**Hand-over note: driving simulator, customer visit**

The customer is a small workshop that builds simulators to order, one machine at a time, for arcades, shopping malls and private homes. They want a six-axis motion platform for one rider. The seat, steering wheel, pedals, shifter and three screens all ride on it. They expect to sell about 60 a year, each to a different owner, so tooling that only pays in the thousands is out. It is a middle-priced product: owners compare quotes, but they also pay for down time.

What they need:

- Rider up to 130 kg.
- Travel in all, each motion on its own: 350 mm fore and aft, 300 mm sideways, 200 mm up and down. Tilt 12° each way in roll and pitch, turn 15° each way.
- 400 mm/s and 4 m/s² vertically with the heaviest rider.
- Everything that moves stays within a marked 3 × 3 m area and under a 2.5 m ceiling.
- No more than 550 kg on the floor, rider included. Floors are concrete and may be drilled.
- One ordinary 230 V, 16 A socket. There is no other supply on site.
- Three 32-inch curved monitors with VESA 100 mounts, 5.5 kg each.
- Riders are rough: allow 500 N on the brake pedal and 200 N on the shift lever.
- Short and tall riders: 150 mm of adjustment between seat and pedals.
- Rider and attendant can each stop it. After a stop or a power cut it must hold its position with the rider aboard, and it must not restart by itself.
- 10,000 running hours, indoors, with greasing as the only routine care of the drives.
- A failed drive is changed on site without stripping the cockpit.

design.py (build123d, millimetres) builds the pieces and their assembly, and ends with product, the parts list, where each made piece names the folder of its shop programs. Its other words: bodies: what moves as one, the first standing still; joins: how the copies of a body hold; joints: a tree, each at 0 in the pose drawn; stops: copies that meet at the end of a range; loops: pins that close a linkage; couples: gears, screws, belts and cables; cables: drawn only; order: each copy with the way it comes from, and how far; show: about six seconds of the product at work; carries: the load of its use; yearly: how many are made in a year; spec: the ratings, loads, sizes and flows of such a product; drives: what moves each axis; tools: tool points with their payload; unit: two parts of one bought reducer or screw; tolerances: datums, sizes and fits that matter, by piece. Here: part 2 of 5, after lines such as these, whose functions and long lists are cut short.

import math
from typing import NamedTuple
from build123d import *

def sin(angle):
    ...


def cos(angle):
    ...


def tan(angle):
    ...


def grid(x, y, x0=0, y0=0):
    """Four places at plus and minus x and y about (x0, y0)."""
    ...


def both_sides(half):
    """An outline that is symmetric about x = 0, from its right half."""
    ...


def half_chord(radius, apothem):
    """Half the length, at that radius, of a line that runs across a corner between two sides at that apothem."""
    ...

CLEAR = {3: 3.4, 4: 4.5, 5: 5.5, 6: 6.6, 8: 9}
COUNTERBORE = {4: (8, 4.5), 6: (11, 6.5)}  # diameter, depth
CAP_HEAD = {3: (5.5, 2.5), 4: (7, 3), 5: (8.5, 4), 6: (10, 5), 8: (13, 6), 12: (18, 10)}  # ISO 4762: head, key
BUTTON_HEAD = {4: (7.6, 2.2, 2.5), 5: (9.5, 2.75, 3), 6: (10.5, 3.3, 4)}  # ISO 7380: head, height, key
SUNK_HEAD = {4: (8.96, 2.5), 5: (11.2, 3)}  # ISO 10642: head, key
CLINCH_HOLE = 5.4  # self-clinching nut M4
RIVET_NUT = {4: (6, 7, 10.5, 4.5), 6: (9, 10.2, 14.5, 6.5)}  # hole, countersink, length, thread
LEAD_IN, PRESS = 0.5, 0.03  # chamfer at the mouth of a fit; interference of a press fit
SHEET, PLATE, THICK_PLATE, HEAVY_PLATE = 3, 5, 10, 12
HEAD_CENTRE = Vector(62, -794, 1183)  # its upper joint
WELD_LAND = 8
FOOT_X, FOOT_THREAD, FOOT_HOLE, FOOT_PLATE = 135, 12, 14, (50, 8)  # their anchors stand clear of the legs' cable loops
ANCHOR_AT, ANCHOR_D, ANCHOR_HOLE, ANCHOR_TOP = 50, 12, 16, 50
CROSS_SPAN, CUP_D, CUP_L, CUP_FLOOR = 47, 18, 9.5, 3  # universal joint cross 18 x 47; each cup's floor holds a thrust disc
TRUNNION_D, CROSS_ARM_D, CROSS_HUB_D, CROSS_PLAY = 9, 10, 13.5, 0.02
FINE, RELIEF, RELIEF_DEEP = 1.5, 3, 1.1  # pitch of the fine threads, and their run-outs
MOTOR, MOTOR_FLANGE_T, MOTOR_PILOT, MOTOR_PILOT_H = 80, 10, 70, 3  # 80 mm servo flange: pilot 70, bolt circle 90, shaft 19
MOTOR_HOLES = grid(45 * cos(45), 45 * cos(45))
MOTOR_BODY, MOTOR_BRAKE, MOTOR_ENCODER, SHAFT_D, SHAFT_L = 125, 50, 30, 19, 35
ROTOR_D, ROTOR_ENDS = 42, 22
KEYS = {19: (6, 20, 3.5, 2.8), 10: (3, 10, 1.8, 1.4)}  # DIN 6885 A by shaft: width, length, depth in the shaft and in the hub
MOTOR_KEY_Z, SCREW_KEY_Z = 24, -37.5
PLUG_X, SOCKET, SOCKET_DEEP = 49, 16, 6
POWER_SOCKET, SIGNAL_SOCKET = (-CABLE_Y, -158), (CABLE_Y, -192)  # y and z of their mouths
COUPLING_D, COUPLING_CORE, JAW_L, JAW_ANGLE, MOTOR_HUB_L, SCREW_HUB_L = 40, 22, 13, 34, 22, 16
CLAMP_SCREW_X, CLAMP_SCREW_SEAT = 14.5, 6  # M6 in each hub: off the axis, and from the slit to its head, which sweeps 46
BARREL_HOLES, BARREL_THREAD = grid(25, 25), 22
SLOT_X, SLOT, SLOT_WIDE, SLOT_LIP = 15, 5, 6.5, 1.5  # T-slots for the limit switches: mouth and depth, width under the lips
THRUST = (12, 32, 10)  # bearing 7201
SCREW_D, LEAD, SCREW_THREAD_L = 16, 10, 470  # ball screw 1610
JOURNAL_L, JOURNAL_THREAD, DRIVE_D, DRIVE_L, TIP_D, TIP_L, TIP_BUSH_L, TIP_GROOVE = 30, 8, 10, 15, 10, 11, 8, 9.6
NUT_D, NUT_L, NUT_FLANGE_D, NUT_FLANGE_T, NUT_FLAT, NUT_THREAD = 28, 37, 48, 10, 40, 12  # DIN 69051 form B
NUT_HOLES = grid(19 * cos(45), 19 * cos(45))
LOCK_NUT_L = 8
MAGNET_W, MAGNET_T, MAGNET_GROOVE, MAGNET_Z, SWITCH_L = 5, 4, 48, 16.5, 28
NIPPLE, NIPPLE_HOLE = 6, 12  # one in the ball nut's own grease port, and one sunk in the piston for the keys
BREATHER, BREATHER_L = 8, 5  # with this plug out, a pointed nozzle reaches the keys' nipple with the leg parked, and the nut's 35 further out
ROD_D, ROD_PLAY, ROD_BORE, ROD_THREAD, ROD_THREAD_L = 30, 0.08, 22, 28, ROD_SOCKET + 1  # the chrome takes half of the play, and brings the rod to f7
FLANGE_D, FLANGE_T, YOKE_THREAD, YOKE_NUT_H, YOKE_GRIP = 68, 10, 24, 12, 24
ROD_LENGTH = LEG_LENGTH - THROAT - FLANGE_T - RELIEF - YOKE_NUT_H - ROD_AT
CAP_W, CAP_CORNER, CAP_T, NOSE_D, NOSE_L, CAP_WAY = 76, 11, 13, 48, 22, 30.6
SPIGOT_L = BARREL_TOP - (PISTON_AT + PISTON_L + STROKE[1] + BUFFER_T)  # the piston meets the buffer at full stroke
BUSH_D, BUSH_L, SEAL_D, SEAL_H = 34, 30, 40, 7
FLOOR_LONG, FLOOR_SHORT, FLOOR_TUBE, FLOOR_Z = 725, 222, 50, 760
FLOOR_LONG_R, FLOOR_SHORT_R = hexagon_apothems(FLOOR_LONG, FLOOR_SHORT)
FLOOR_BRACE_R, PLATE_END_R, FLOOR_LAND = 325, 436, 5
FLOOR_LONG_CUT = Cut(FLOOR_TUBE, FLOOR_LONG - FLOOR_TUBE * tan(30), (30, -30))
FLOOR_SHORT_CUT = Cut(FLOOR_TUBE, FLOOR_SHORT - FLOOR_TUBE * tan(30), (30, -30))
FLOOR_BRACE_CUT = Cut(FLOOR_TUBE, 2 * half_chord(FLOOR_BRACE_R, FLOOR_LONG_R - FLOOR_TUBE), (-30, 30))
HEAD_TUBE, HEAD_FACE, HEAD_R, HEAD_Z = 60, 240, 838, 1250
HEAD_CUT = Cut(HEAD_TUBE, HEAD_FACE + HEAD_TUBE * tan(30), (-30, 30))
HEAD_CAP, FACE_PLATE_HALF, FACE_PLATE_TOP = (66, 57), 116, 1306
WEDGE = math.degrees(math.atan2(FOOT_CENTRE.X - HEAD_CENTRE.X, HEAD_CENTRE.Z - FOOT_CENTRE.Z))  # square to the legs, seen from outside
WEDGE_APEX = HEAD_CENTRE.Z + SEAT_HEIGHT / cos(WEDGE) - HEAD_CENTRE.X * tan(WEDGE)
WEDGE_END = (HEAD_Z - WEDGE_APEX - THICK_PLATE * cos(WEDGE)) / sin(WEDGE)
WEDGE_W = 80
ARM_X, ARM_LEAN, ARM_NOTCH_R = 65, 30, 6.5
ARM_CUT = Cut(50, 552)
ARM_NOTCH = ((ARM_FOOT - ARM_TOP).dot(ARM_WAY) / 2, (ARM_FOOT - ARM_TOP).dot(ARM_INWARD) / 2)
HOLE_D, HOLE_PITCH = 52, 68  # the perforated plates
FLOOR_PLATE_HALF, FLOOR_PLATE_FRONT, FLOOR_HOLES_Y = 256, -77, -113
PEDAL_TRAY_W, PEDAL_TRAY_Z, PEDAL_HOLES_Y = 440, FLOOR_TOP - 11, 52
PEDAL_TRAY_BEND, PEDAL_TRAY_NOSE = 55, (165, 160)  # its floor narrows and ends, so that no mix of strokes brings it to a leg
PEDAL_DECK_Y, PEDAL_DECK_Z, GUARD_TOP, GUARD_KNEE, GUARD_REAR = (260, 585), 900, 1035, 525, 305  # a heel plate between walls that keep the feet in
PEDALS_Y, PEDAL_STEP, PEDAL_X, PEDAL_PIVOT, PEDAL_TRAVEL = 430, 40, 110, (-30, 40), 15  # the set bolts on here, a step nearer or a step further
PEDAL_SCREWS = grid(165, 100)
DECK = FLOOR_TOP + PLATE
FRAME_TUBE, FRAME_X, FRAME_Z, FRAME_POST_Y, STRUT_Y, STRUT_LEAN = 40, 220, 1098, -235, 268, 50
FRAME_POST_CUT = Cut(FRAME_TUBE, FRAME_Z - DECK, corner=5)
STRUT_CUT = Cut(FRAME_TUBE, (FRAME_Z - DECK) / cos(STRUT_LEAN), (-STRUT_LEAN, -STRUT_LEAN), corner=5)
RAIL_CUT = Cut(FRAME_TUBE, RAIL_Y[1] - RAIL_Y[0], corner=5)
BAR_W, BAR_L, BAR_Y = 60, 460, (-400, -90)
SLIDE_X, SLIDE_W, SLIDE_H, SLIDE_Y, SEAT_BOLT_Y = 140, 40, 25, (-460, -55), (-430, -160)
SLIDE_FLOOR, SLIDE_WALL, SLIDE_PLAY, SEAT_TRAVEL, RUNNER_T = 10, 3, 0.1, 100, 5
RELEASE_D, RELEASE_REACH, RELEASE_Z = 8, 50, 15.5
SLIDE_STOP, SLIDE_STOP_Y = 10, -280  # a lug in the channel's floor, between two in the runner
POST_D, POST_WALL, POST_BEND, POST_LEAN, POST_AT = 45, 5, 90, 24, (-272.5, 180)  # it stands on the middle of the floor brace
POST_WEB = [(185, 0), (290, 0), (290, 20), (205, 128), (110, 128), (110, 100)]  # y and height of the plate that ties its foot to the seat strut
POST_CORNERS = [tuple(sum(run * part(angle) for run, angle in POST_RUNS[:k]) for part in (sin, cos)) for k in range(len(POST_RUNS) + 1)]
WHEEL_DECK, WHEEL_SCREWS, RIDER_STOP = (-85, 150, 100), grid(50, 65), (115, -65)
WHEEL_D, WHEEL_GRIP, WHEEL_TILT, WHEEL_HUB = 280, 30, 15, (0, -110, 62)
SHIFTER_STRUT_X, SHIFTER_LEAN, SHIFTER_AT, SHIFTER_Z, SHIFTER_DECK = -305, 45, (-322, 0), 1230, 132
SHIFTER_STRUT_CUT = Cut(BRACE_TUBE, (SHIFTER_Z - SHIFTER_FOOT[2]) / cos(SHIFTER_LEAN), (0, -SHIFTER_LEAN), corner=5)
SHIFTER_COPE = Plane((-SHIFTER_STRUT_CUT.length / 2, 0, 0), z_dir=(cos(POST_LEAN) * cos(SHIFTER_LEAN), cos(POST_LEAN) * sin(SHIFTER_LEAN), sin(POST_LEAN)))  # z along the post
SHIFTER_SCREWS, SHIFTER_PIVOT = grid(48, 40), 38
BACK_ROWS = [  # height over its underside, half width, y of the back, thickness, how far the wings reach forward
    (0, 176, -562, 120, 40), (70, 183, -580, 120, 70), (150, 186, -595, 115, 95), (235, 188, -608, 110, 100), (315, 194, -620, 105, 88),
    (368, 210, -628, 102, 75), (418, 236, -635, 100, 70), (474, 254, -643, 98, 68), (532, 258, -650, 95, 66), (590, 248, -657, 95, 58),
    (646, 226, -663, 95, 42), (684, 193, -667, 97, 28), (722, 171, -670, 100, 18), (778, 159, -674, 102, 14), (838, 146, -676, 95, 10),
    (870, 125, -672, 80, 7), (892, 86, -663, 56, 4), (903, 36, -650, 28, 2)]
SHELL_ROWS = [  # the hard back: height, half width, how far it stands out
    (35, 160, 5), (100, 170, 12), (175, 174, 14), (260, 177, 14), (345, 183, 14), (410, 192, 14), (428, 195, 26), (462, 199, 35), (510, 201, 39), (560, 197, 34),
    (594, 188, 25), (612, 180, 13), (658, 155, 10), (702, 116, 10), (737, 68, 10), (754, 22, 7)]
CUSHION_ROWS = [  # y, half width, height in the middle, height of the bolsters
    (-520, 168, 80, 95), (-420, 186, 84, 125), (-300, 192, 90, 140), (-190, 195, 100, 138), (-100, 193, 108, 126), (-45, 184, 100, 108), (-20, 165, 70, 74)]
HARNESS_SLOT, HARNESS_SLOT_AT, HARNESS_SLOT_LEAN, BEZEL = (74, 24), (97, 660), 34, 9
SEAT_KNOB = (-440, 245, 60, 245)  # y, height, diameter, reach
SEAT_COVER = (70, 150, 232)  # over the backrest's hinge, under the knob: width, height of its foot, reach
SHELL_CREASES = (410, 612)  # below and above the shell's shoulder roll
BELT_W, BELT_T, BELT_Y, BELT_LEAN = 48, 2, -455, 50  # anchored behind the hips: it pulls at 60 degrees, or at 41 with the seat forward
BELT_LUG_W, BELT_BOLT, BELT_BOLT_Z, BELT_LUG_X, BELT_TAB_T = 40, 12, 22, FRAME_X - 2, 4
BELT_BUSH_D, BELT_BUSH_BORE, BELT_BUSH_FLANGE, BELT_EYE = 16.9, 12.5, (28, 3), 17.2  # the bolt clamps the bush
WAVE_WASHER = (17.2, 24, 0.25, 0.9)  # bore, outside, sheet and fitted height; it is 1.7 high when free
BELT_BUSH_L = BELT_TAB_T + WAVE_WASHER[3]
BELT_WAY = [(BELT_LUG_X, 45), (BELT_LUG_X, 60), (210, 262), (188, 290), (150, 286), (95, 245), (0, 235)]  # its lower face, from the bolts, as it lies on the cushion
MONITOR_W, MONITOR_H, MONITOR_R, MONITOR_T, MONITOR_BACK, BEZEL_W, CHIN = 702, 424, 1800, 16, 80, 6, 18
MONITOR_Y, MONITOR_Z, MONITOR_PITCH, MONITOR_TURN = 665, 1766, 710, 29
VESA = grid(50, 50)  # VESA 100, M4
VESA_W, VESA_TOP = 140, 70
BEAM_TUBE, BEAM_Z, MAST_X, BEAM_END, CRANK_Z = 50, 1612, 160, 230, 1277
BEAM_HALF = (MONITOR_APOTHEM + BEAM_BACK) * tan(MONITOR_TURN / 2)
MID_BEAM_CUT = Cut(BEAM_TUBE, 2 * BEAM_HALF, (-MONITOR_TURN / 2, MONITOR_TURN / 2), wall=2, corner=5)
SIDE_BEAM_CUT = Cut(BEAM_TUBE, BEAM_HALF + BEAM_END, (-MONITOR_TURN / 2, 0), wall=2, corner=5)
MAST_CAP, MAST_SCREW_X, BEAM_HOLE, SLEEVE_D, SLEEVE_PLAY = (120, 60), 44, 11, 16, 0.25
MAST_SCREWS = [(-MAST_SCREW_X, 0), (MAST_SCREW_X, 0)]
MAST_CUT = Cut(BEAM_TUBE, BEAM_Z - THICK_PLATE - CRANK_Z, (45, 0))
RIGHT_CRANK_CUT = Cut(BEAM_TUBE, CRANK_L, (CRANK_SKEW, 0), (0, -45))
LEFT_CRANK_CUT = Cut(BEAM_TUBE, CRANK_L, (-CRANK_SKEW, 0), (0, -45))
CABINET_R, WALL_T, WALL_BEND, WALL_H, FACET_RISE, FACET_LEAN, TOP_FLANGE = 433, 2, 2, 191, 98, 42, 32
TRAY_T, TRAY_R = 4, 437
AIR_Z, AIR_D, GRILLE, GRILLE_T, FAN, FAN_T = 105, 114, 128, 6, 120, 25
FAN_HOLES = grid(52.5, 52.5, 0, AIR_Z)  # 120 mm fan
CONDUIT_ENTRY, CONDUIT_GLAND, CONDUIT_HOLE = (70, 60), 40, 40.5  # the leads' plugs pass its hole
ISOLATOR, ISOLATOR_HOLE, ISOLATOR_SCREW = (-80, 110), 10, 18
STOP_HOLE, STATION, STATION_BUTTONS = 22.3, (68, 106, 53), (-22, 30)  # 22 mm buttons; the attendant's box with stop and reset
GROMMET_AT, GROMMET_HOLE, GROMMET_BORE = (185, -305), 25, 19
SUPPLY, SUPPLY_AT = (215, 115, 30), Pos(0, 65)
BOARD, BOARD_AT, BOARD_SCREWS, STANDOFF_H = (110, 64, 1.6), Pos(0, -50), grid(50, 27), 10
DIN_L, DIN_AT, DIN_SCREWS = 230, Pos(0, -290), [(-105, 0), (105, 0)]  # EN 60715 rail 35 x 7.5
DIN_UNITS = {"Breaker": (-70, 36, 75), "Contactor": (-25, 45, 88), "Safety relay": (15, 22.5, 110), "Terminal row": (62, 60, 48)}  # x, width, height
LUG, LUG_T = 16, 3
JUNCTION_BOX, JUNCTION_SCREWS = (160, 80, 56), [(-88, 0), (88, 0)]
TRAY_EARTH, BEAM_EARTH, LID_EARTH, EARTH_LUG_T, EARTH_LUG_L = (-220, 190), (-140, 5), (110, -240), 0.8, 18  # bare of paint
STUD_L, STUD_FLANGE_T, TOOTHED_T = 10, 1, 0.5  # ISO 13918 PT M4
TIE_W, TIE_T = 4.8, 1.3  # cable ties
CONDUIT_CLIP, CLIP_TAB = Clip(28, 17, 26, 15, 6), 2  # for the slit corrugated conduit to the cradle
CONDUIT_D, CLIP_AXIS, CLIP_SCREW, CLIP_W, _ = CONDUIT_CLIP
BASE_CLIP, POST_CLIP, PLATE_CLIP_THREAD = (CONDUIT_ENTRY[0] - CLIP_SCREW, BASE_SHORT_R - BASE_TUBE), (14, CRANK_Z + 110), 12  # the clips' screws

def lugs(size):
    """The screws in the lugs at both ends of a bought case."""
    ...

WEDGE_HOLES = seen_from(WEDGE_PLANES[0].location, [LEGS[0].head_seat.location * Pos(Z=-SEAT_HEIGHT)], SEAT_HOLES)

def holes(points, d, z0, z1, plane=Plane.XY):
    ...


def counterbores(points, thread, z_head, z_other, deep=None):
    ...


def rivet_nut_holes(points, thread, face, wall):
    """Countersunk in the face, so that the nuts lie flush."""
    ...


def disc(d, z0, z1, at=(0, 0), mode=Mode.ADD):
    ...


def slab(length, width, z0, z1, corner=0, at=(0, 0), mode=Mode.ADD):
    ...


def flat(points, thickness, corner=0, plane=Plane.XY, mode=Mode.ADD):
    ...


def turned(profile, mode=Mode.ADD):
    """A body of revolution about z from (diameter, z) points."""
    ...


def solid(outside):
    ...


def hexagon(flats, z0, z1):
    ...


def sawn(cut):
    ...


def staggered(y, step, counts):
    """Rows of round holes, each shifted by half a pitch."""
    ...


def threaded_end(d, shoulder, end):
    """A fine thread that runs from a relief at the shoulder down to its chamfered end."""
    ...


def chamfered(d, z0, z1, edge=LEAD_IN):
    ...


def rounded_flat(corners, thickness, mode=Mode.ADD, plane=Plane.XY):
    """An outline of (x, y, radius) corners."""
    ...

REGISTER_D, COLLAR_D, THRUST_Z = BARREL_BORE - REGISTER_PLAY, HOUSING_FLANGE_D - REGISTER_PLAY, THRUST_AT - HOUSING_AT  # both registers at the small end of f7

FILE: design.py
ROD_OUTSIDE = [*threaded_end(ROD_THREAD, ROD_THREAD_L, 0), (ROD_D - ROD_PLAY, ROD_THREAD_L), (ROD_D - ROD_PLAY, ROD_LENGTH - 2), (ROD_D - 1.5, ROD_LENGTH)]  # the seal slips over the bevel
ROD_THREAD_DEEP, ROD_CORE = YOKE_GRIP + 4, YOKE_THREAD - FINE


def make_rod():  # its thread in the piston is locked with adhesive
    with BuildPart() as rod:
        turned([(ROD_BORE, 0), *ROD_OUTSIDE, (ROD_BORE, ROD_LENGTH)])
        disc(YOKE_THREAD, ROD_LENGTH - ROD_THREAD_DEEP, ROD_LENGTH, mode=Mode.SUBTRACT)
        disc(ROD_CORE, ROD_LENGTH - ROD_THREAD_DEEP - RELIEF, ROD_LENGTH, mode=Mode.SUBTRACT)
    return rod.part


CAP_TOP = CAP_T + NOSE_L
CAP_INSIDE = [(BUSH_D + 2 * LEAD_IN, -SPIGOT_L), (BUSH_D, LEAD_IN - SPIGOT_L), (BUSH_D, BUSH_L - SPIGOT_L), (CAP_WAY, BUSH_L - SPIGOT_L), (CAP_WAY, CAP_TOP)]
SEAL_SEAT = [(SEAL_D + 2 * LEAD_IN, CAP_TOP), (SEAL_D, CAP_TOP - LEAD_IN), (SEAL_D, CAP_TOP - SEAL_H)]


def make_front_cap():
    with BuildPart() as cap:
        slab(CAP_W, CAP_W, 0, CAP_T, corner=CAP_CORNER)
        turned(solid([(REGISTER_D - 2 * LEAD_IN, -SPIGOT_L), (REGISTER_D, LEAD_IN - SPIGOT_L), (REGISTER_D, 0), (NOSE_D, 0), (NOSE_D, CAP_TOP - 2), (NOSE_D - 4, CAP_TOP)]))
        turned(solid(CAP_INSIDE), Mode.SUBTRACT)
        turned(solid(SEAL_SEAT), Mode.SUBTRACT)
        counterbores(BARREL_HOLES, 6, CAP_T, 0)
    return cap.part


# ---------------------------------------------------------------- cradle: welded in a jig that locates the three heads
def make_floor_long_tube():
    with BuildPart() as tube:
        sawn(FLOOR_LONG_CUT)
    return tube.part


def make_floor_short_tube():
    with BuildPart() as tube:
        sawn(FLOOR_SHORT_CUT)
    return tube.part


def make_floor_brace():
    with BuildPart() as tube:
        sawn(FLOOR_BRACE_CUT)
    return tube.part


def make_arm():
    with BuildPart() as arm:
        sawn(ARM_CUT)
        with BuildSketch():  # a notch at each end sits on the edge of the floor and under that of the head
            with Locations(*[Rot(Z=turn) * Pos(*ARM_NOTCH) * Rot(Z=ARM_LEAN) for turn in (0, 180)]):
                RectangleRounded(2 * ARM_CUT.size, 2 * ARM_CUT.size, ARM_NOTCH_R, align=(Align.MAX, Align.MIN))
        extrude(amount=ARM_CUT.size, both=True, mode=Mode.SUBTRACT)
    return arm.part


def make_head_tube():
    with BuildPart() as tube:
        sawn(HEAD_CUT)
    return tube.part


def make_head_cap():
    with BuildPart() as cap:
        slab(*HEAD_CAP, 0, SHEET, corner=6)
    return cap.part


def make_head_face_plate():
    with BuildPart() as plate:
        flat(both_sides([(0, 0), (FACE_PLATE_HALF, FACE_PLATE_HALF * tan(WEDGE)), (FACE_PLATE_HALF, FACE_PLATE_TOP - WEDGE_APEX)]), PLATE, corner=4)
    return plate.part


def make_wedge_plate():
    start, edge = THICK_PLATE * tan(WEDGE), -HEAD_R - HEAD_CENTRE.Y
    with BuildPart() as plate:
        slab(WEDGE_END - start, WEDGE_W, 0, THICK_PLATE, at=((start + WEDGE_END) / 2, edge + WEDGE_W / 2))
        holes(WEDGE_HOLES, 8, 0, THICK_PLATE)
    return plate.part


def make_corner_plate():  # welded along both edges of the brace under it
    radii = (PLATE_END_R, FLOOR_BRACE_R - FLOOR_TUBE / 2)
    with BuildPart() as plate:
        flat(both_sides([(half_chord(r, FLOOR_LONG_R - FLOOR_LAND), -r) for r in radii]), PLATE, corner=4)
    return plate.part


def make_floor_plate():
    edge = FLOOR_LONG_R - FLOOR_LAND
    knee = (edge - FLOOR_PLATE_HALF * cos(30)) / sin(30)
    with BuildPart() as plate:
        flat(both_sides([(half_chord(PLATE_END_R, edge), -PLATE_END_R), (FLOOR_PLATE_HALF, -knee), (FLOOR_PLATE_HALF, FLOOR_PLATE_FRONT)]), PLATE, corner=4)
        holes(staggered(FLOOR_HOLES_Y, -HOLE_PITCH, (6, 5, 4, 3)), HOLE_D, 0, PLATE)
    return plate.part


def strut_front(z):
    """y of the seat struts' front faces at that height."""
    return STRUT_Y + FRAME_TUBE / 2 / cos(STRUT_LEAN) - (z - DECK) * tan(STRUT_LEAN)


TRAY_HALF, GUARD_FOOT, GUARD_SILL, GUARD_HEEL = PEDAL_TRAY_W / 2 - 2 * SHEET, PEDAL_TRAY_Z + 2 * SHEET, PEDAL_DECK_Z - PLATE - 6, DECK + 5
TRAY_FLOOR = [(TRAY_HALF, PEDAL_TRAY_BEND, 0), (*PEDAL_TRAY_NOSE, 20)]
GUARD = [(y - FLOOR_LONG_R, z - PEDAL_TRAY_Z, r) for y, z, r in (  # a side wall; its rear edge is welded along the seat strut
    (FLOOR_LONG_R, GUARD_FOOT, 0), (FLOOR_LONG_R, GUARD_HEEL, 3), (strut_front(GUARD_HEEL), GUARD_HEEL, 0), (strut_front(GUARD_SILL), GUARD_SILL, 0), (GUARD_REAR, GUARD_TOP, 40),
    (PEDAL_DECK_Y[1], GUARD_TOP, 40), (PEDAL_DECK_Y[1], GUARD_SILL, 3), (GUARD_KNEE, GUARD_SILL, 20), (FLOOR_LONG_R + PEDAL_TRAY_BEND, GUARD_FOOT, 0))]


def make_pedal_tray():
    """A perforated floor with both side walls folded up; y runs forward from the floor's front tube."""
    with BuildPart() as tray:
        with BuildSketch(Plane.XZ):
            RectangleRounded(PEDAL_TRAY_W, 6 * SHEET, 2 * SHEET, align=(Align.CENTER, Align.MIN))
            offset(amount=-SHEET, mode=Mode.SUBTRACT)
            Rectangle(PEDAL_TRAY_W, 2 * SHEET, align=(Align.CENTER, Align.MIN), mode=Mode.INTERSECT)
        extrude(amount=-PEDAL_TRAY_BEND)
        rounded_flat([*TRAY_FLOOR, *[(-x, y, r) for x, y, r in reversed(TRAY_FLOOR)]], SHEET)
        for x in (-PEDAL_TRAY_W / 2, PEDAL_TRAY_W / 2 - SHEET):
            rounded_flat(GUARD, SHEET, plane=Plane.YZ.offset(x))
        holes(staggered(PEDAL_HOLES_Y, HOLE_PITCH, (6, 5)), HOLE_D, 0, SHEET)
    return tray.part


def make_pedal_deck():
    rear, front = PEDAL_DECK_Y
    with BuildPart() as deck:
        slab(PEDAL_TRAY_W - 2 * SHEET, front - rear, 0, PLATE, corner=3, at=(0, (rear + front) / 2 - PEDALS_Y))
        holes([(x, y + k * PEDAL_STEP) for x, y in PEDAL_SCREWS for k in (-1, 0, 1)], CLEAR[6], 0, PLATE)
    return deck.part


def make_seat_post():
    with BuildPart() as tube:
        sawn(FRAME_POST_CUT)
    return tube.part


def make_seat_strut():
    with BuildPart() as tube:
        sawn(STRUT_CUT)
    return tube.part


def make_seat_rail():
    with BuildPart() as tube:
        sawn(RAIL_CUT)
    return tube.part


def make_seat_bar():
    with BuildPart() as bar:
        slab(BAR_L, BAR_W, 0, HEAVY_PLATE, corner=4)
        holes([(-SLIDE_X, 0), (SLIDE_X, 0)], CLEAR[8], 0, HEAVY_PLATE)
    return bar.part


def make_belt_lug():
    half = BELT_LUG_W / 2
    with BuildPart() as lug:
        rounded_flat([(half, -BELT_BOLT_Z, 0), (half, half, 15), (-half, half, 15), (-half, -BELT_BOLT_Z, 0)], HEAVY_PLATE)
        holes([(0, 0)], BELT_BOLT, 0, HEAVY_PLATE)
    return lug.part


BELT_BUSH_TOP = BELT_BUSH_L + BELT_BUSH_FLANGE[1]
BELT_BUSH_OUTSIDE = [(BELT_BUSH_D - 0.6, 0), (BELT_BUSH_D, 0.3), (BELT_BUSH_D, BELT_BUSH_L), (BELT_BUSH_FLANGE[0], BELT_BUSH_L), (BELT_BUSH_FLANGE[0], BELT_BUSH_TOP)]


def make_belt_bush():
    with BuildPart() as bush:
        turned([(BELT_BUSH_BORE, 0), *BELT_BUSH_OUTSIDE, (BELT_BUSH_BORE, BELT_BUSH_TOP)])
    return bush.part


def make_control_post():
    with BuildPart() as post:
        with BuildLine(Plane.XZ):
            FilletPolyline(*POST_CORNERS, radius=POST_BEND)
        with BuildSketch():
            Circle(POST_D / 2)
            Circle(POST_D / 2 - POST_WALL, mode=Mode.SUBTRACT)
        sweep()
    return post.part


def make_post_web():
    with BuildPart() as web:
        flat(POST_WEB, THICK_PLATE, corner=5)
    return web.part


def make_wheel_deck():
    left, right, half = WHEEL_DECK
    with BuildPart() as deck:
        slab(right - left, 2 * half, 0, PLATE, corner=12, at=((left + right) / 2, 0))
        holes(WHEEL_SCREWS, CLEAR[6], 0, PLATE)
        holes([RIDER_STOP], STOP_HOLE, 0, PLATE)
    return deck.part


def make_shifter_strut():
    with BuildPart() as tube:
        sawn(SHIFTER_STRUT_CUT)
        holes([(0, 0)], POST_D, -POST_D, 2 * POST_D, SHIFTER_COPE)  # it sits on the control post
    return tube.part


def make_shifter_deck():
    with BuildPart() as deck:
        slab(SHIFTER_DECK, SHIFTER_DECK, 0, PLATE, corner=10)
        holes(SHIFTER_SCREWS, CLEAR[6], 0, PLATE)
    return deck.part


# ---------------------------------------------------------------- monitor carrier
def make_right_crank():
    with BuildPart() as tube:
        sawn(RIGHT_CRANK_CUT)
    return tube.part


def make_left_crank():
    with BuildPart() as tube:
        sawn(LEFT_CRANK_CUT)
    return tube.part


POST_CLIP_HOLE = (POST_CLIP[1] - CRANK_Z - MAST_CUT.length / 2, POST_CLIP[0])  # along the post and across its far wall


def make_monitor_post():
    with BuildPart() as tube:
        sawn(MAST_CUT)
        rivet_nut_holes([POST_CLIP_HOLE], 6, Plane((0, -BEAM_TUBE / 2, 0), x_dir=(1, 0, 0), z_dir=(0, -1, 0)), MAST_CUT.wall)  # for the conduit's clip
    return tube.part


def make_post_cap():
    with BuildPart() as cap:
        slab(*MAST_CAP, 0, THICK_PLATE, corner=6)
        holes(MAST_SCREWS, 8, 0, THICK_PLATE)
    return cap.part


def make_middle_beam():
    with BuildPart() as tube:
        sawn(MID_BEAM_CUT)
        rivet_nut_holes(JUNCTION_SCREWS, 4, Plane((0, BEAM_TUBE / 2, 0), x_dir=(1, 0, 0), z_dir=(0, 1, 0)), MID_BEAM_CUT.wall)
    return tube.part


BEAM_SHIFT = (BEAM_END - BEAM_HALF) / 2  # the side beam's middle, from its monitor's
BEAM_HOLES = [(MAST_X - BEAM_SHIFT + side * MAST_SCREW_X, 0) for side in (-1, 1)]


def make_side_beam():
    with BuildPart() as tube:
        sawn(SIDE_BEAM_CUT)
        holes(BEAM_HOLES, SLEEVE_D + SLEEVE_PLAY, -BEAM_TUBE, BEAM_TUBE)
    return tube.part


def make_beam_sleeve():  # it takes the screw's pull across the hollow beam
    with BuildPart() as sleeve:
        disc(SLEEVE_D, 0, BEAM_TUBE)
        holes([(0, 0)], BEAM_HOLE, 0, BEAM_TUBE)  # wide, for the welded cradle's scatter
    return sleeve.part


def make_monitor_plate():
    foot = BEAM_Z + WELD_LAND - MONITOR_Z
    with BuildPart() as plate:
        slab(VESA_W, VESA_TOP - foot, 0, PLATE, corner=10, at=(0, (VESA_TOP + foot) / 2))
        holes(VESA, CLEAR[4], 0, PLATE)
    return plate.part


# ---------------------------------------------------------------- bought: fasteners and bearings
def key_socket(flats, z, deep):
    with BuildSketch(Plane.XY.offset(z)) as socket:
        RegularPolygon(flats / 2, 6, major_radius=False)
    extrude(socket.sketch, -deep, mode=Mode.SUBTRACT)


def make_cap_screw(d, length):
    head, key = CAP_HEAD[d]
    with BuildPart() as screw:
        turned(solid([(0.8 * d, -length), (d, 0.1 * d - length), (d, 0), (head, 0), (head, 0.9 * d), (head - 0.2 * d, d)]))
        key_socket(key, d, 0.55 * d)
    return screw.part


def make_button_screw(d, length):
    head, height, key = BUTTON_HEAD[d]
    with BuildPart() as screw:
        turned(solid([(0.8 * d, -length), (d, 0.1 * d - length), (d, 0), (head, 0), (head, 0.15 * height), (0.85 * head, 0.6 * height), (0.5 * head, height)]))
        key_socket(key, height, 0.6 * height)
    return screw.part


def make_sunk_screw(d, length):
    head, key = SUNK_HEAD[d]
    with BuildPart() as screw:
        turned(solid([(0.8 * d, -length), (d, 0.1 * d - length), (d, (d - head) / 2), (head, 0)]))
        key_socket(key, 0, 0.44 * d)
    return screw.part


def make_dowel_pin(d, length):
    with BuildPart() as pin:
        turned(solid(chamfered(d, 0, length, 0.1 * d)))
    return pin.part


def make_wave_washer():
    bore, outside, sheet, height = WAVE_WASHER
    rims = [Edge.make_spline([(d / 2 * cos(a), d / 2 * sin(a), (height - sheet) * (1 + cos(3 * a)) / 2) for a in range(0, 360, 10)], periodic=True) for d in (bore, outside)]
    with BuildPart() as washer:
        extrude(Face.make_surface_from_curves(*rims), sheet, dir=(0, 0, 1))
    return washer.part


def make_nut(d, flats, height):
    with BuildPart() as nut:
        hexagon(flats, 0, height)
        holes([(0, 0)], d, 0, height)
    return nut.part


def make_lock_nut(d, flats, metal, height):
    with BuildPart() as nut:
        hexagon(flats, 0, metal)
        turned(solid([(0.94 * flats, metal), (0.8 * flats, height)]))  # the collar round the nylon ring
        holes([(0, 0)], d, 0, height)
    return nut.part


def make_clinch_nut():
    with BuildPart() as nut:
        turned([(4, -0.9), (CLINCH_HOLE, -0.9), (CLINCH_HOLE, 0), (7.9, 0), (7.9, 2), (4, 2)])
    return nut.part


def make_rivet_nut(thread):  # flush with z = 0; the collar that folds up behind the wall is left out
    hole, mouth, length, tapped = RIVET_NUT[thread]
    with BuildPart() as nut:
        turned([(mouth, 0), (hole, (hole - mouth) / 2), (hole, -length), (thread, -length), (thread, tapped - length), (1.2 * thread, tapped - length), (1.2 * thread, 0)])
    return nut.part


def make_weld_stud():
    with BuildPart() as stud:
        turned(solid([(5.5, 0), (5.5, 0.75), (5, STUD_FLANGE_T), (3.5, STUD_FLANGE_T), (3.5, 2), (4, 2), (4, STUD_L - 0.4), (3.2, STUD_L)]))
    return stud.part


def make_breather():
    with BuildPart() as plug:
        turned(solid(chamfered(BREATHER, -BREATHER_L, 0)))
        key_socket(4, 0, 3)
    return plug.part


def make_grease_nipple():
    with BuildPart() as nipple:
        hexagon(7, 0, 3)
        turned(solid(chamfered(NIPPLE, -4, 0.5)))
        turned(solid([(1.5, 1.5), (5, 3)]), Mode.SUBTRACT)  # the funnel for the nozzle
    return nipple.part


def make_p_clip(size):
    """About its screw; what it holds runs along y. Band and lining as one"""
    with BuildPart() as clip:
        with BuildSketch(Plane.XZ):
            Polygon((-size.reach, 0), (size.width / 2, 0), (size.width / 2, CLIP_TAB), (-size.reach, CLIP_TAB), align=None)
            with Locations((-size.reach, size.axis)):
                Circle(size.axis)
                Circle(size.bore / 2, mode=Mode.SUBTRACT)
        extrude(amount=size.width / 2, both=True)
        holes([(0, 0)], CLEAR[size.thread], 0, CLIP_TAB)
    return clip.part


def make_cable_tie(size, corner, reach, middle, half):
    """Drawn round a square tube and the cables on its +x face: how far they stand out, where their middle lies, half their width."""
    a = size / 2
    with BuildPart() as tie:
        for out, mode in ((TIE_T, Mode.ADD), (0, Mode.SUBTRACT)):
            b, tip = a + out, a + reach + out
            rounded_flat([(b, -b, 3 + out), (tip, middle - half - out, 2 + out), (tip, middle + half + out, 2 + out), (b, b, 3 + out), (-b, b, corner + out), (-b, -b, corner + out)], TIE_W, mode)
        slab(5.6, 8, -1.5, TIE_W + 1.5, at=(a + reach + 3.3, middle))
    return tie.part


def make_ring(bore, outside, height):
    """A washer, a bush, a guide ring or one ring of a bearing."""
    with BuildPart() as ring:
        turned(grid((outside - bore) / 2, height / 2, (outside + bore) / 2, height / 2))
    return ring.part


def race(bearing):
    return bearing[0] + 0.42 * (bearing[1] - bearing[0])


def make_inner_ring(bearing):
    return make_ring(bearing[0], race(bearing), bearing[2])


def make_outer_ring(bearing):
    return make_ring(race(bearing) + 0.1, bearing[1], bearing[2])


def make_joint_cross():
    shoulder, end = CROSS_SPAN / 2 - CUP_L - 0.1, CROSS_SPAN / 2 - CUP_FLOOR - CROSS_PLAY
    with BuildPart() as cross:
        Sphere(CROSS_HUB_D / 2, rotation=(0, 0, 45))
        for turn in range(0, 360, 90):
            with BuildSketch(Plane.XY.rotated((0, 0, turn))) as arm:
                Polygon((0, 0), (0, TRUNNION_D / 2), (shoulder, CROSS_ARM_D / 2), (shoulder, TRUNNION_D / 2), (end - 0.8, TRUNNION_D / 2), (end, TRUNNION_D / 2 - 0.8), (end, 0), align=None)
            revolve(arm.sketch, Axis((0, 0, 0), (cos(turn), sin(turn), 0)))
    return cross.part


def make_needle_cup():
    """Cup, thrust disc, needles and lip seal as one, the closed end at z = 0."""
    with BuildPart() as cup:
        turned(solid([(CUP_D - 0.8, 0), (CUP_D, 0.4), (CUP_D, CUP_L - 1.5), (CUP_D - 3, CUP_L)]))
        holes([(0, 0)], TRUNNION_D + 2 * CROSS_PLAY, CUP_FLOOR, CUP_L)
    return cup.part


def make_circlip(bore, outside, thickness, gap):
    with BuildPart() as clip:
        disc(outside, 0, thickness)
        holes([(0, 0)], bore, 0, thickness)
        slab(gap, outside, 0, thickness, at=(0, -outside / 2), mode=Mode.SUBTRACT)
    return clip.part


def make_rod_seal():
    with BuildPart() as seal:
        turned([(ROD_D + 2, 0), (SEAL_D - 1, 0), (SEAL_D + 0.2, 1), (SEAL_D + 0.2, SEAL_H), (37, SEAL_H), (35, 4), (33, SEAL_H), (ROD_D + 1.2, SEAL_H), (ROD_D - 1.4, 6)])
    return seal.part


def make_levelling_foot():
    """The stud is captive in its plate and turns there."""
    d, thick = FOOT_PLATE
    with BuildPart() as foot:
        turned(solid([(d, 0), (d, thick), (FOOT_THREAD, thick), (FOOT_THREAD, 59), (FOOT_THREAD - 2, 60)]))
        hexagon(14, thick, thick + 3)
    return foot.part


def make_floor_anchor():
    """As set; its 110 in the concrete under z = 0 are left out"""
    with BuildPart() as anchor:
        turned(solid([(ANCHOR_D, 0), *chamfered(ANCHOR_D, 0, ANCHOR_TOP)[2:]]))
    return anchor.part


def make_tube_plug(cut):
    inside = cut.size - 2 * cut.wall + PRESS
    with BuildPart() as plug:
        slab(cut.size, cut.size, 0, 3, corner=cut.corner)
        slab(inside, inside, -14, 0, corner=cut.corner - cut.wall)
        slab(inside - 4, inside - 4, -14, 0, corner=2, mode=Mode.SUBTRACT)
    return plug.part

def make_post_plug():
    inside = POST_D - 2 * POST_WALL + PRESS
    with BuildPart() as plug:
        turned([(0, 0), (inside - 4, 0), (inside - 4, -14), (inside, -14), (inside, 0), (POST_D, 0), (POST_D - 3, 3), (0, 3)])
    return plug.part


# ---------------------------------------------------------------- bought: the cylinder's drive
def motor_section(z0, z1, size=MOTOR):
    """A square body whose corners are relieved for the flange's screws."""
    slab(size, size, z0, z1)
    for x, y in MOTOR_HOLES:
        slab(28, 28, z0, z1, corner=7, at=(x + math.copysign(7, x), y + math.copysign(7, y)), mode=Mode.SUBTRACT)


def motor_socket(y, z):
    slab(SOCKET + 4, SOCKET, z, z + SOCKET, corner=2, at=(PLUG_X - 2, y))
    holes([(PLUG_X, y)], 11, z, z + SOCKET_DEEP)
    slab(2, 2, z, z + SOCKET_DEEP, at=(PLUG_X + 5.5, y), mode=Mode.SUBTRACT)  # keyway


def make_motor_stator():
    with BuildPart() as motor:
        motor_section(-MOTOR_BODY, -MOTOR_FLANGE_T)
        slab(MOTOR, MOTOR, -MOTOR_FLANGE_T, 0, corner=7)
        disc(MOTOR_PILOT - 0.02, 0, MOTOR_PILOT_H)
        holes(MOTOR_HOLES, 6, -MOTOR_FLANGE_T, 0)
        holes([(0, 0)], SHAFT_D + 0.1, -MOTOR_BODY, MOTOR_PILOT_H)
        holes([(0, 0)], ROTOR_D + 1, ROTOR_ENDS - MOTOR_BODY - 0.1, 0.1 - ROTOR_ENDS)
    return motor.part


def make_motor_brake():
    with BuildPart() as brake:
        motor_section(-MOTOR_BODY - MOTOR_BRAKE, -MOTOR_BODY)
        motor_socket(*POWER_SOCKET)
        holes([(0, 0)], SHAFT_D + 1, -MOTOR_BODY - MOTOR_BRAKE, -MOTOR_BODY)
    return brake.part


def make_motor_encoder():
    top = -MOTOR_BODY - MOTOR_BRAKE
    with BuildPart() as encoder:
        motor_section(top - MOTOR_ENCODER, top, MOTOR - 2)
        motor_socket(*SIGNAL_SOCKET)
        holes([(0, 0)], SHAFT_D + 1, top - MOTOR_ENCODER / 2, top)
    return encoder.part


def key_seat(shaft, z):
    width, length, deep, _ = KEYS[shaft]
    with BuildSketch(Plane.YZ.offset(shaft / 2 - deep)) as seat:
        with Locations((0, z)):
            SlotOverall(length, width, rotation=90)
    extrude(seat.sketch, width, mode=Mode.SUBTRACT)


def make_motor_rotor():
    with BuildPart() as rotor:
        turned(solid(chamfered(SHAFT_D, -MOTOR_BODY - MOTOR_BRAKE - 10, SHAFT_L)))
        disc(ROTOR_D, ROTOR_ENDS - MOTOR_BODY, -ROTOR_ENDS)
        key_seat(SHAFT_D, MOTOR_KEY_Z)
    return rotor.part


def make_parallel_key(shaft):
    """As it lies in its shaft, about z = 0."""
    width, length, deep, _ = KEYS[shaft]
    with BuildPart() as key:
        with BuildSketch(Plane.YZ.offset(shaft / 2 - deep)):
            SlotOverall(length, width, rotation=90)
        extrude(amount=width)
    return key.part


def make_motor_plug(d, length):
    with BuildPart() as plug:
        turned(solid([(d - 4, -length), (d, 8 - length), (d, 0), (11 + PRESS, 0), (11 + PRESS, SOCKET_DEEP)]))
        slab(1.8, 1.8, 0, SOCKET_DEEP, at=(5.5, 0))  # key
    return plug.part


def sectors(count, start, angle, z0, z1):
    for k in range(count):
        with BuildSketch(Plane.XZ.rotated((0, 0, start + 360 / count * k - angle / 2))) as section:
            Polygon((COUPLING_CORE / 2, z0), (COUPLING_D / 2, z0), (COUPLING_D / 2, z1), (COUPLING_CORE / 2, z1), align=None)
        revolve(section.sketch, Axis.Z, angle)


def make_coupling_hub(bore, length):
    """A slit and keyed hub with its clamp screw under z = 0, and three jaws above."""
    width, _, _, deep = KEYS[bore]
    with BuildPart() as hub:
        disc(COUPLING_D, -length, 0)
        sectors(3, 0, JAW_ANGLE, 0, JAW_L - 0.5)
        holes([(0, 0)], bore, -length, 0)
        slab(COUPLING_D / 2, 1.5, -length, 0, at=(-COUPLING_D / 4, 0), mode=Mode.SUBTRACT)
        clamp = Plane((-CLAMP_SCREW_X, -CLAMP_SCREW_SEAT, -length / 2), x_dir=(1, 0, 0), z_dir=(0, -1, 0))
        holes([(0, 0)], COUNTERBORE[6][0] + 0.5, 0, COUPLING_D, clamp)
        with Locations(clamp):
            add(make_cap_screw(6, 16))
        slab(bore / 2 + deep, width, -length, 0, at=((bore / 2 + deep) / 2, 0), mode=Mode.SUBTRACT)
    return hub.part


def make_coupling_spider():
    with BuildPart() as spider:
        disc(COUPLING_CORE, 0, JAW_L)
        sectors(6, 30, 60 - JAW_ANGLE, 0, JAW_L)
        holes([(0, 0)], 12, 0, JAW_L)
    return spider.part


def make_ball_screw():
    """The shoulder that seats on the bearings is at z = 0."""
    end, tip = -JOURNAL_L - DRIVE_L, SCREW_THREAD_L
    with BuildPart() as screw:
        turned(solid([(DRIVE_D - 1, end), (DRIVE_D, end + 0.5), (DRIVE_D, -JOURNAL_L), (THRUST[0], -JOURNAL_L), (THRUST[0], 0), (SCREW_D, 0), (SCREW_D, tip), (TIP_D, tip),
                      (TIP_D, tip + TIP_BUSH_L), (TIP_GROOVE, tip + TIP_BUSH_L), (TIP_GROOVE, tip + TIP_BUSH_L + 1.1), (TIP_D, tip + TIP_BUSH_L + 1.1), (TIP_D, tip + TIP_L)]))
        key_seat(DRIVE_D, SCREW_KEY_Z)
    return screw.part


def make_ball_nut():
    with BuildPart() as nut:
        disc(NUT_FLANGE_D, -NUT_FLANGE_T, 0)
        slab(NUT_FLANGE_D, NUT_FLAT, -NUT_FLANGE_T, 0, mode=Mode.INTERSECT)
        turned(solid([(NUT_D - 0.02, 0), (NUT_D - 0.02, NUT_L - 0.8), (NUT_D - 1.6, NUT_L)]))
        holes([(0, 0)], SCREW_D + 0.4, -NUT_FLANGE_T, NUT_L)
        holes([*NUT_HOLES, (-19, 0), (19, 0)], CLEAR[5], -NUT_FLANGE_T, 0)
        for d, floor in ((NIPPLE, NUT_FLAT / 2 - 6), (2, 0)):  # the grease port, drilled through to the balls
            holes([(0, -NUT_FLANGE_T / 2)], d, -floor, -NUT_FLAT / 2, Plane.XZ)
    return nut.part


def make_bearing_lock_nut():
    """Its collar is relieved, and reaches over the end of the journal."""
    with BuildPart() as nut:
        hexagon(17, -LOCK_NUT_L, -2)
        disc(17, -2, 0)
        holes([(0, 0)], THRUST[0], -LOCK_NUT_L, 0)
        holes([(0, 0)], THRUST[0] + 0.4, -2.5, 0)
    return nut.part


def make_limit_switch():
    """y = 0 in the barrel's face. Its clamp screw bears on the slot's floor and lifts its shoulders against the lips."""
    with BuildPart() as switch:
        outline = both_sides([(SLOT_WIDE / 2 - 0.35, 0.4 - SLOT), (SLOT_WIDE / 2 - 0.35, -SLOT_LIP), (SLOT / 2 - 0.1, -SLOT_LIP), (SLOT / 2 - 0.1, -0.1)])
        flat(outline, SWITCH_L, plane=Plane.XY.offset(-SWITCH_L / 2))
        with Locations(Pos(0, -SLOT / 2, SWITCH_L / 2 - 4) * Rot(X=90)):
            Cylinder(1.25, SLOT)
    return switch.part


# ---------------------------------------------------------------- bought: electrics
def make_case(size, sockets, fins=0):
    """A case on two lugs, with a row of sockets on top."""
    length, width, height = size
    with BuildPart() as case:
        slab(length, width, 0, height, corner=3)
        slab(length + 2 * LUG, width, 0, LUG_T, corner=3)
        holes(lugs(size), CLEAR[4], 0, LUG_T)
        for k in range(fins):
            slab(4, 24, LUG_T, height, at=((k - (fins - 1) / 2) * 12, -width / 2), mode=Mode.SUBTRACT)
        for x, y in sockets:
            slab(18, 12, height, height + SOCKET_H, at=(x, y))
    return case.part


SOCKET_H = 8
DRIVE_SOCKETS = [(x + dx, 0) for x in (-80, 0, 80) for dx in (-12, 12)] + [(x, 45) for x in (-100, -60, -20, 20, 60, 100)]  # three motors with their encoders; mains, resistor, brake lines, CAN
CONTROLLER_SOCKETS = [(x, 25) for x in (-60, -30, 0, 30, 60)]
COMPUTER_SOCKETS = [(x, -50) for x in (-85, -50, -15, 15, 45, 85)]  # Ethernet, USB, three video outputs, mains
FILTER_SOCKETS = [(-35, 0), (35, 0)]
RESISTOR_SOCKETS = [(0, 0)]


def make_power_supply():
    length, width, height = SUPPLY
    with BuildPart() as supply:
        slab(length, width, 0, height)
        slab(17, width, height - 13, height, at=(length / 2 - 8.5, 0), mode=Mode.SUBTRACT)  # the terminals' step
        for k in range(10):
            slab(15, 1.5, height - 13, height - 5, at=(length / 2 - 9.5, (k - 4.5) * 9.5))
        for k in range(12):
            slab(160, 4, height - 2, height, at=(-8, (k - 5.5) * 8), mode=Mode.SUBTRACT)
        slab(length + 2 * LUG, width, 0, LUG_T, corner=3)
        holes(lugs(SUPPLY), CLEAR[4], 0, LUG_T)
    return supply.part


def make_din_rail():
    with BuildPart() as rail:
        flat(both_sides([(13.5, 0), (13.5, 6.5), (17.5, 6.5), (17.5, 7.5), (12.5, 7.5), (12.5, 1)]), DIN_L, plane=Plane.YZ.offset(-DIN_L / 2))
        holes(DIN_SCREWS, CLEAR[4], 0, 1)
    return rail.part


def make_din_unit(name):
    _, width, height = DIN_UNITS[name]
    with BuildPart() as unit:
        outline = [(17.5, 7.5), (17.5, 6.5), (15.5, 6.5), (15.5, 3), (40, 3), (40, 0.7 * height), (22, 0.7 * height), (22, height)]
        flat(both_sides(outline), width, plane=Plane.YZ.offset(-width / 2))
    return unit.part


def make_brake_board():
    with BuildPart() as board:
        slab(BOARD[0], BOARD[1], 0, BOARD[2])
        holes(BOARD_SCREWS, 3.2, 0, BOARD[2])
    return board.part


def make_standoff():
    with BuildPart() as standoff:
        hexagon(5.5, 0, STANDOFF_H)
        disc(3, -6, 0)
        holes([(0, 0)], 3, STANDOFF_H - 7, STANDOFF_H)
    return standoff.part


def make_fan_frame():
    with BuildPart() as frame:
        slab(FAN, FAN, 0, FAN_T, corner=6)
        holes([(0, 0)], FAN - 4.4, 0, FAN_T)
        slab(FAN - 2, 5, 0, 3.4)
        slab(5, FAN - 2, 0, 3.4)
        disc(42, 0, 3.4)
        holes([(x, y - AIR_Z) for x, y in FAN_HOLES], 4.3, 0, FAN_T)
    return frame.part


def make_fan_rotor():
    with BuildPart() as rotor:
        disc(42, 3.4, FAN_T - 0.5)
        for k in range(7):
            with Locations(Rot(Z=360 / 7 * k) * Pos(36, 0, 14) * Rot(X=38)):
                Box(38, 26, 1.5)
    return rotor.part


def make_air_grille():
    with BuildPart() as grille:
        slab(GRILLE, GRILLE, 0, GRILLE_T, corner=5)
        for k in range(-5, 6):
            slab(92, 4, 0, GRILLE_T, at=(0, 9 * k), mode=Mode.SUBTRACT)
        holes([(x, y - AIR_Z) for x, y in FAN_HOLES], CLEAR[4], 0, GRILLE_T)
    return grille.part


def make_grommet():
    with BuildPart() as grommet:
        rim, low = GROMMET_HOLE + 6, -TRAY_T
        turned([(GROMMET_BORE, low - 2), (GROMMET_HOLE - 1, low - 2), (GROMMET_HOLE + 2, low), (GROMMET_HOLE, low), (GROMMET_HOLE, 0), (rim, 0), (rim, 2), (GROMMET_BORE, 2)])
    return grommet.part


def make_gland():
    with BuildPart() as gland:
        hexagon(25, 0, 17)
        turned(solid([(20, -9), (20, 0), (24, 0), (24, 20), (16, 27)]))
        holes([(0, 0)], 13.4, -9, 27)
    return gland.part


def make_conduit_gland():
    """Its halves close round the conduit's corrugations once the plugs are through the wall."""
    with BuildPart() as gland:
        hexagon(46, 0, 10)
        turned(solid([(CONDUIT_GLAND, -12), (CONDUIT_GLAND, 10), (CONDUIT_GLAND + 2, 10), (CONDUIT_GLAND + 2, 32), (CONDUIT_GLAND - 4, 36)]))
        holes([(0, 0)], CONDUIT_D + 0.4, -12, 36)
    return gland.part


def make_stop_button():
    with BuildPart() as button:
        turned(solid([(22, -13), (22, 0), (29.5, 0), (29.5, 11), (18, 11), (18, 20), (40, 20), (40, 30), (34, 36), (20, 39)]))
    return button.part


def make_reset_button():
    with BuildPart() as button:
        turned(solid([(22, -13), (22, 0), (29.5, 0), (29.5, 11), (23, 11), (23, 10)]))
    return button.part


def make_stop_station():
    """Its gland points to -y."""
    width, length, height = STATION
    with BuildPart() as box:
        slab(width, length, 0, height, corner=5)
        holes([(0, y) for y in STATION_BUTTONS], 22, height - 13, height)
        with Locations(Pos(0, -length / 2 - 12, 13.5) * Rot(X=90)):
            Cylinder(12, 24)
    return box.part


def make_stop_contacts():
    with BuildPart() as contacts:
        slab(29.5, 29.5, -19, -13, corner=2)
        slab(20, 38, -47, -19)
    return contacts.part


def make_isolator_front():
    with BuildPart() as front:
        slab(48, 48, 0, 5, corner=3)
        disc(29, 5, 8)
        slab(8, 34, 8, 25, corner=3)
        disc(6, -WALL_T, 0)
        holes(grid(ISOLATOR_SCREW, ISOLATOR_SCREW), 4.3, 0, 5)
    return front.part


def make_isolator_body():
    with BuildPart() as body:
        slab(43, 43, -32, -WALL_T, corner=4)
        holes(grid(ISOLATOR_SCREW, ISOLATOR_SCREW), 4, -14, -WALL_T)
    return body.part


def make_earth_lug():
    """A crimped ring; the wire leaves along -x."""
    with BuildPart() as lug:
        disc(8.5, 0, EARTH_LUG_T)
        slab(8, 3.4, 0, EARTH_LUG_T, at=(-5, 0))
        with Locations(Pos(5.5 - EARTH_LUG_L, 0, 2.4) * Rot(Y=90)):
            Cylinder(2.4, 11)
        holes([(0, 0)], 4.3, 0, EARTH_LUG_T)
    return lug.part


def make_mains_plug():
    """CEE 7/7; the cord leaves at z = 0."""
    with BuildPart() as plug:
        turned(solid([(11, 0), (14, 24), (20, 24), (39.5, 40), (39.5, 44.5), (36.8, 44.5), (36.8, 62)]))
        for side in (-1, 1):
            disc(4.8, 62, 81, at=(0, side * 9.5))
    return plug.part


def make_junction_box():
    length, width, height = JUNCTION_BOX
    with BuildPart() as box:
        slab(length, width, 0, height, corner=6)
        slab(length + 2 * LUG, 30, 0, LUG_T, corner=3)
        holes(JUNCTION_SCREWS, CLEAR[4], 0, LUG_T)
        holes([(0, height / 2)], CONDUIT_D + 0.4, length / 2 - 15, length / 2, Plane.YZ)  # the conduit ends in this split socket
    return box.part


# ---------------------------------------------------------------- bought: seat, controls and monitors
def smooth_section(plane, half):
    """A closed curve through the points of a right half and their mirror image."""
    return Face(Wire([Edge.make_spline([plane.from_local_coords(p) for p in both_sides(half)], periodic=True, parameters=list(range(2 * len(half) - 1)))]))


def back_at(height):
    """y of the upholstered back at that height."""
    low, high = next((a, b) for a, b in zip(BACK_ROWS, BACK_ROWS[1:]) if b[0] >= height)
    return low[2] + (high[2] - low[2]) * (height - low[0]) / (high[0] - low[0])


def make_seat():
    """A bucket seat on its underside at z = 0: backrest, hard back shell, cushion, harness slots, the lumbar knob and the hinge cover."""
    with BuildPart() as seat:
        loft([smooth_section(Plane.XY.offset(z), [(0, y), (0.4 * w, y + 1), (0.74 * w, y + 0.12 * (t + d)), (0.94 * w, y + 0.42 * (t + d)), (w, y + 0.76 * (t + d)), (0.92 * w, y + t + d),
                                                  (0.76 * w, y + t + 0.6 * d), (0.48 * w, y + t + 0.1 * d), (0, y + t)]) for z, w, y, t, d in BACK_ROWS])
        levels = (SHELL_ROWS[0][0], *SHELL_CREASES, SHELL_ROWS[-1][0])
        for low, high in zip(levels, levels[1:]):
            loft([smooth_section(Plane.XY.offset(z), [(0, y - out), (0.42 * w, y - out), (0.78 * w, y - 0.8 * out), (0.96 * w, y + 4), (w, y + 26), (0.88 * w, y + 52), (0.45 * w, y + 60), (0, y + 60)])
                  for z, w, out, y in ((*row, back_at(row[0])) for row in SHELL_ROWS if low <= row[0] <= high)])
        loft([smooth_section(Plane.XZ.offset(-y), [(0, -25), (0.5 * w, -25), (0.88 * w, -15), (0.98 * w, 0.3 * top), (w, 0.72 * top), (0.9 * w, top), (0.72 * w, (top + mid) / 2), (0.45 * w, mid + 2), (0, mid)])
              for y, w, mid, top in CUSHION_ROWS])
        split(bisect_by=Plane.XY.offset(1))
        slab(2 * SLIDE_X + SLIDE_W, SLIDE_Y[1] - SLIDE_Y[0], 0, 2, corner=10, at=(0, sum(SLIDE_Y) / 2))
        x, z = HARNESS_SLOT_AT
        for side in (-1, 1):
            face = Plane((side * x, back_at(z) - 20, z), x_dir=(cos(HARNESS_SLOT_LEAN), 0, -side * sin(HARNESS_SLOT_LEAN)), z_dir=(0, 1, 0))
            with BuildSketch(face):
                SlotOverall(*(size + 2 * BEZEL for size in HARNESS_SLOT))
            extrude(amount=40)
            with BuildSketch(face):
                SlotOverall(*HARNESS_SLOT)
            extrude(amount=200, mode=Mode.SUBTRACT)
        y, z, d, reach = SEAT_KNOB
        with BuildSketch(Plane.XY.offset(z)):
            Polygon((-170, y), (-170, y + d / 4), (38 - reach, y + d / 4), (34 - reach, y + d / 2), (12 - reach, y + d / 2), (-reach, y + d / 4), (-reach, y), align=None)
        revolve(axis=Axis((0, y, z), (1, 0, 0)))
        width, foot, reach = SEAT_COVER
        flat(grid(width / 2, (z - foot) / 2, y, (z + foot) / 2), reach - 170, corner=20, plane=Plane.YZ.offset(-reach))
        holes([(side * SLIDE_X, y) for side in (-1, 1) for y in SEAT_BOLT_Y], 8, 0, 18)
    return seat.part


SLIDE_ALONG = Plane.XZ.offset(-SLIDE_Y[1])  # sections of the slides are drawn at their front ends


def make_seat_slide():
    """The fixed channel; balls and latch are left out"""
    half, lip = SLIDE_W / 2, SLIDE_H - RUNNER_T - SLIDE_PLAY
    with BuildPart() as slide:
        flat(both_sides([(0, 0), (half, 0), (half, lip), (half - 2 * SLIDE_WALL, lip), (half - 2 * SLIDE_WALL, lip - SLIDE_WALL), (half - SLIDE_WALL, lip - SLIDE_WALL), (half - SLIDE_WALL, SLIDE_FLOOR)]),
             SLIDE_Y[1] - SLIDE_Y[0], plane=SLIDE_ALONG)
        slab(SLIDE_STOP, SLIDE_STOP, SLIDE_FLOOR, SLIDE_FLOOR + 4, at=(0, SLIDE_STOP_Y))
        holes([(0, y) for y in BAR_Y], 8, 0, SLIDE_FLOOR)
        holes([(0, y) for y in SEAT_BOLT_Y], 16, 0, SLIDE_FLOOR)  # the seat's screws go in through these
    return slide.part


def make_seat_runner():
    half, web, foot = SLIDE_W / 2, SLIDE_H - RUNNER_T, SLIDE_FLOOR + SLIDE_PLAY
    leg, toe, toe_top = half - 2 * SLIDE_WALL - SLIDE_PLAY, half - SLIDE_WALL - SLIDE_PLAY, web - SLIDE_WALL - 2 * SLIDE_PLAY
    with BuildPart() as runner:
        flat(both_sides([(0, web), (leg - SLIDE_WALL, web), (leg - SLIDE_WALL, foot), (toe, foot), (toe, toe_top), (leg, toe_top), (leg, web), (half, web), (half, SLIDE_H)]), SLIDE_Y[1] - SLIDE_Y[0], plane=SLIDE_ALONG)
        socket = SLIDE_Y[1] - RELEASE_REACH
        for y, length in ((SLIDE_STOP_Y + SLIDE_STOP, SLIDE_STOP), (SLIDE_STOP_Y - SLIDE_STOP - SEAT_TRAVEL, SLIDE_STOP), (socket + SLIDE_STOP, 2 * SLIDE_STOP)):
            slab(2 * leg - SLIDE_WALL, length, SLIDE_FLOOR + 0.5, web, at=(0, y))
        holes([(0, RELEASE_Z)], RELEASE_D, -socket, -SLIDE_Y[1], Plane.XZ)
        holes([(0, y) for y in SEAT_BOLT_Y], CLEAR[8], web, SLIDE_H)
    return runner.part


def make_release_bar():
    """It lifts the latches of both slides; z = 0 on its axis."""
    corners = both_sides([(SLIDE_X, SLIDE_Y[1] + RELEASE_REACH), (SLIDE_X, SLIDE_Y[1] - RELEASE_REACH)])
    with BuildPart() as bar:
        with BuildLine():
            FilletPolyline(corners[1], corners[0], corners[3], corners[2], radius=3 * RELEASE_D)
        with BuildSketch(Plane((*corners[1], 0), z_dir=(0, 1, 0))):
            Circle(RELEASE_D / 2)
        sweep()
        for at in grid(SLIDE_X, SLIDE_STOP + RELEASE_D / 2, 0, SLIDE_Y[1] - RELEASE_REACH + SLIDE_STOP):  # it is pressed flat on both sides of the runners' sockets
            slab(1.5 * RELEASE_D, RELEASE_D, -2, 2, at=at)
    return bar.part


def make_lap_belt():
    """Buckled; z runs from its bolts along the webbing."""
    outer, reach = [(x + BELT_T * (x > 0), z + BELT_T) for x, z in BELT_WAY], BELT_WAY[0][1] + 6
    with BuildPart() as belt:
        for side in (-1, 1):
            flat([(side * x, z) for x, z in [*BELT_WAY, *reversed(outer)]], BELT_W, plane=Plane.XZ.offset(-BELT_W / 2))
            tab = Plane.YZ.offset(side * (BELT_LUG_X + BELT_TAB_T / 2) - BELT_TAB_T / 2)
            rounded_flat([(15, -18, 15), (BELT_W / 2 + 2, reach, 3), (-BELT_W / 2 - 2, reach, 3), (-15, -18, 15)], BELT_TAB_T, plane=tab)
        slab(80, 58, BELT_WAY[-1][1], BELT_WAY[-1][1] + 16, corner=8)
        holes([(0, 0)], BELT_EYE, -2 * FRAME_X, 2 * FRAME_X, Plane.YZ)
    return belt.part


WHEEL_AXIS = Pos(*WHEEL_HUB) * Rot(X=90 - WHEEL_TILT)  # z toward the rider


def make_wheel_base():
    with BuildPart() as base:
        flat([(-95, 0), (120, 0), (120, 70), (-70, 118), (-110, 62)], 150, corner=12, plane=Plane.YZ.offset(-75))
        with Locations(WHEEL_AXIS):
            Cylinder(40, 50)
            Cylinder(15.05, 50, mode=Mode.SUBTRACT)
        holes(WHEEL_SCREWS, 6, 0, 12)
    return base.part


def make_steering_wheel():
    with BuildPart() as wheel:
        turned(solid([(30, -24.9), (30, 25.1), (60, 25.1), (60, 70), (110, 78), (110, 100), (80, 108)]))
        with Locations((0, 0, 90)):
            Torus((WHEEL_D - WHEEL_GRIP) / 2, WHEEL_GRIP / 2)
        for turn in (0, 180, 270):
            with Locations(Rot(Z=turn) * Pos(82, 0, 90)):
                Box(84, 34, 8)
    return wheel.part


def make_pedal_base():
    y, z = PEDAL_PIVOT
    with BuildPart() as base:
        slab(360, 250, 0, 10, corner=12)
        for x in (-PEDAL_X, 0, PEDAL_X):
            flat([(y - 25, 10), (y + 110, 10), (y + 110, 30), (y + 10, z + 22), (y - 25, z + 10)], 50, corner=3, plane=Plane.YZ.offset(x - 25))
            slab(20.2, 100, 10, z + 30, at=(x, y + 15), mode=Mode.SUBTRACT)
            with Locations(Pos(x, y, z) * Rot(Y=90)):
                Cylinder(5, 30)
        holes(PEDAL_SCREWS, CLEAR[6], 0, 10)
    return base.part


def make_pedal():
    """About its pivot."""
    with BuildPart() as pedal:
        flat([(-12, -12), (12, -12), (62, 170), (46, 175), (-12, 10)], 20, corner=4, plane=Plane.YZ.offset(-10))
        with Locations(Pos(0, 31, 140) * Rot(X=-19.5)):
            Box(64, 8, 100)
        holes([(0, 0)], 10.1, -10, 10, Plane.YZ)
    return pedal.part


def make_shifter():
    with BuildPart() as shifter:
        slab(124, 124, 0, 44, corner=14)
        fillet(shifter.edges().group_by(Axis.Z)[-1], 8)
        turned(solid([(96, 44), (90, 62), (70, 76), (36, 84)]))
        slab(12.2, 34, SHIFTER_PIVOT - 12, 84, mode=Mode.SUBTRACT)
        with Locations(Pos(Z=SHIFTER_PIVOT) * Rot(Y=90)):
            Cylinder(3, 20)
        holes(SHIFTER_SCREWS, 6, 0, 12)
    return shifter.part


def make_shift_lever():
    """About its pivot."""
    with BuildPart() as lever:
        turned(solid([(12, -8), (12, 48), (17, 52), (15, 70), (24, 76), (28, 85), (24, 95), (12, 102)]))
        holes([(0, 0)], 6.1, -10, 10, Plane.YZ)
    return lever.part


MONITOR_CENTRE = -math.sqrt(MONITOR_R**2 - (MONITOR_W / 2) ** 2)  # of its curve; the screen's side edges lie on y = 0


def curved(width, r0, r1, z0, z1, mode=Mode.ADD):
    with BuildSketch(Plane.XY.offset(z0)) as band:
        with Locations((0, MONITOR_CENTRE)):
            Circle(r1)
            Circle(r0, mode=Mode.SUBTRACT)
        Rectangle(width, 400, mode=Mode.INTERSECT)
    extrude(band.sketch, z1 - z0, mode=mode)
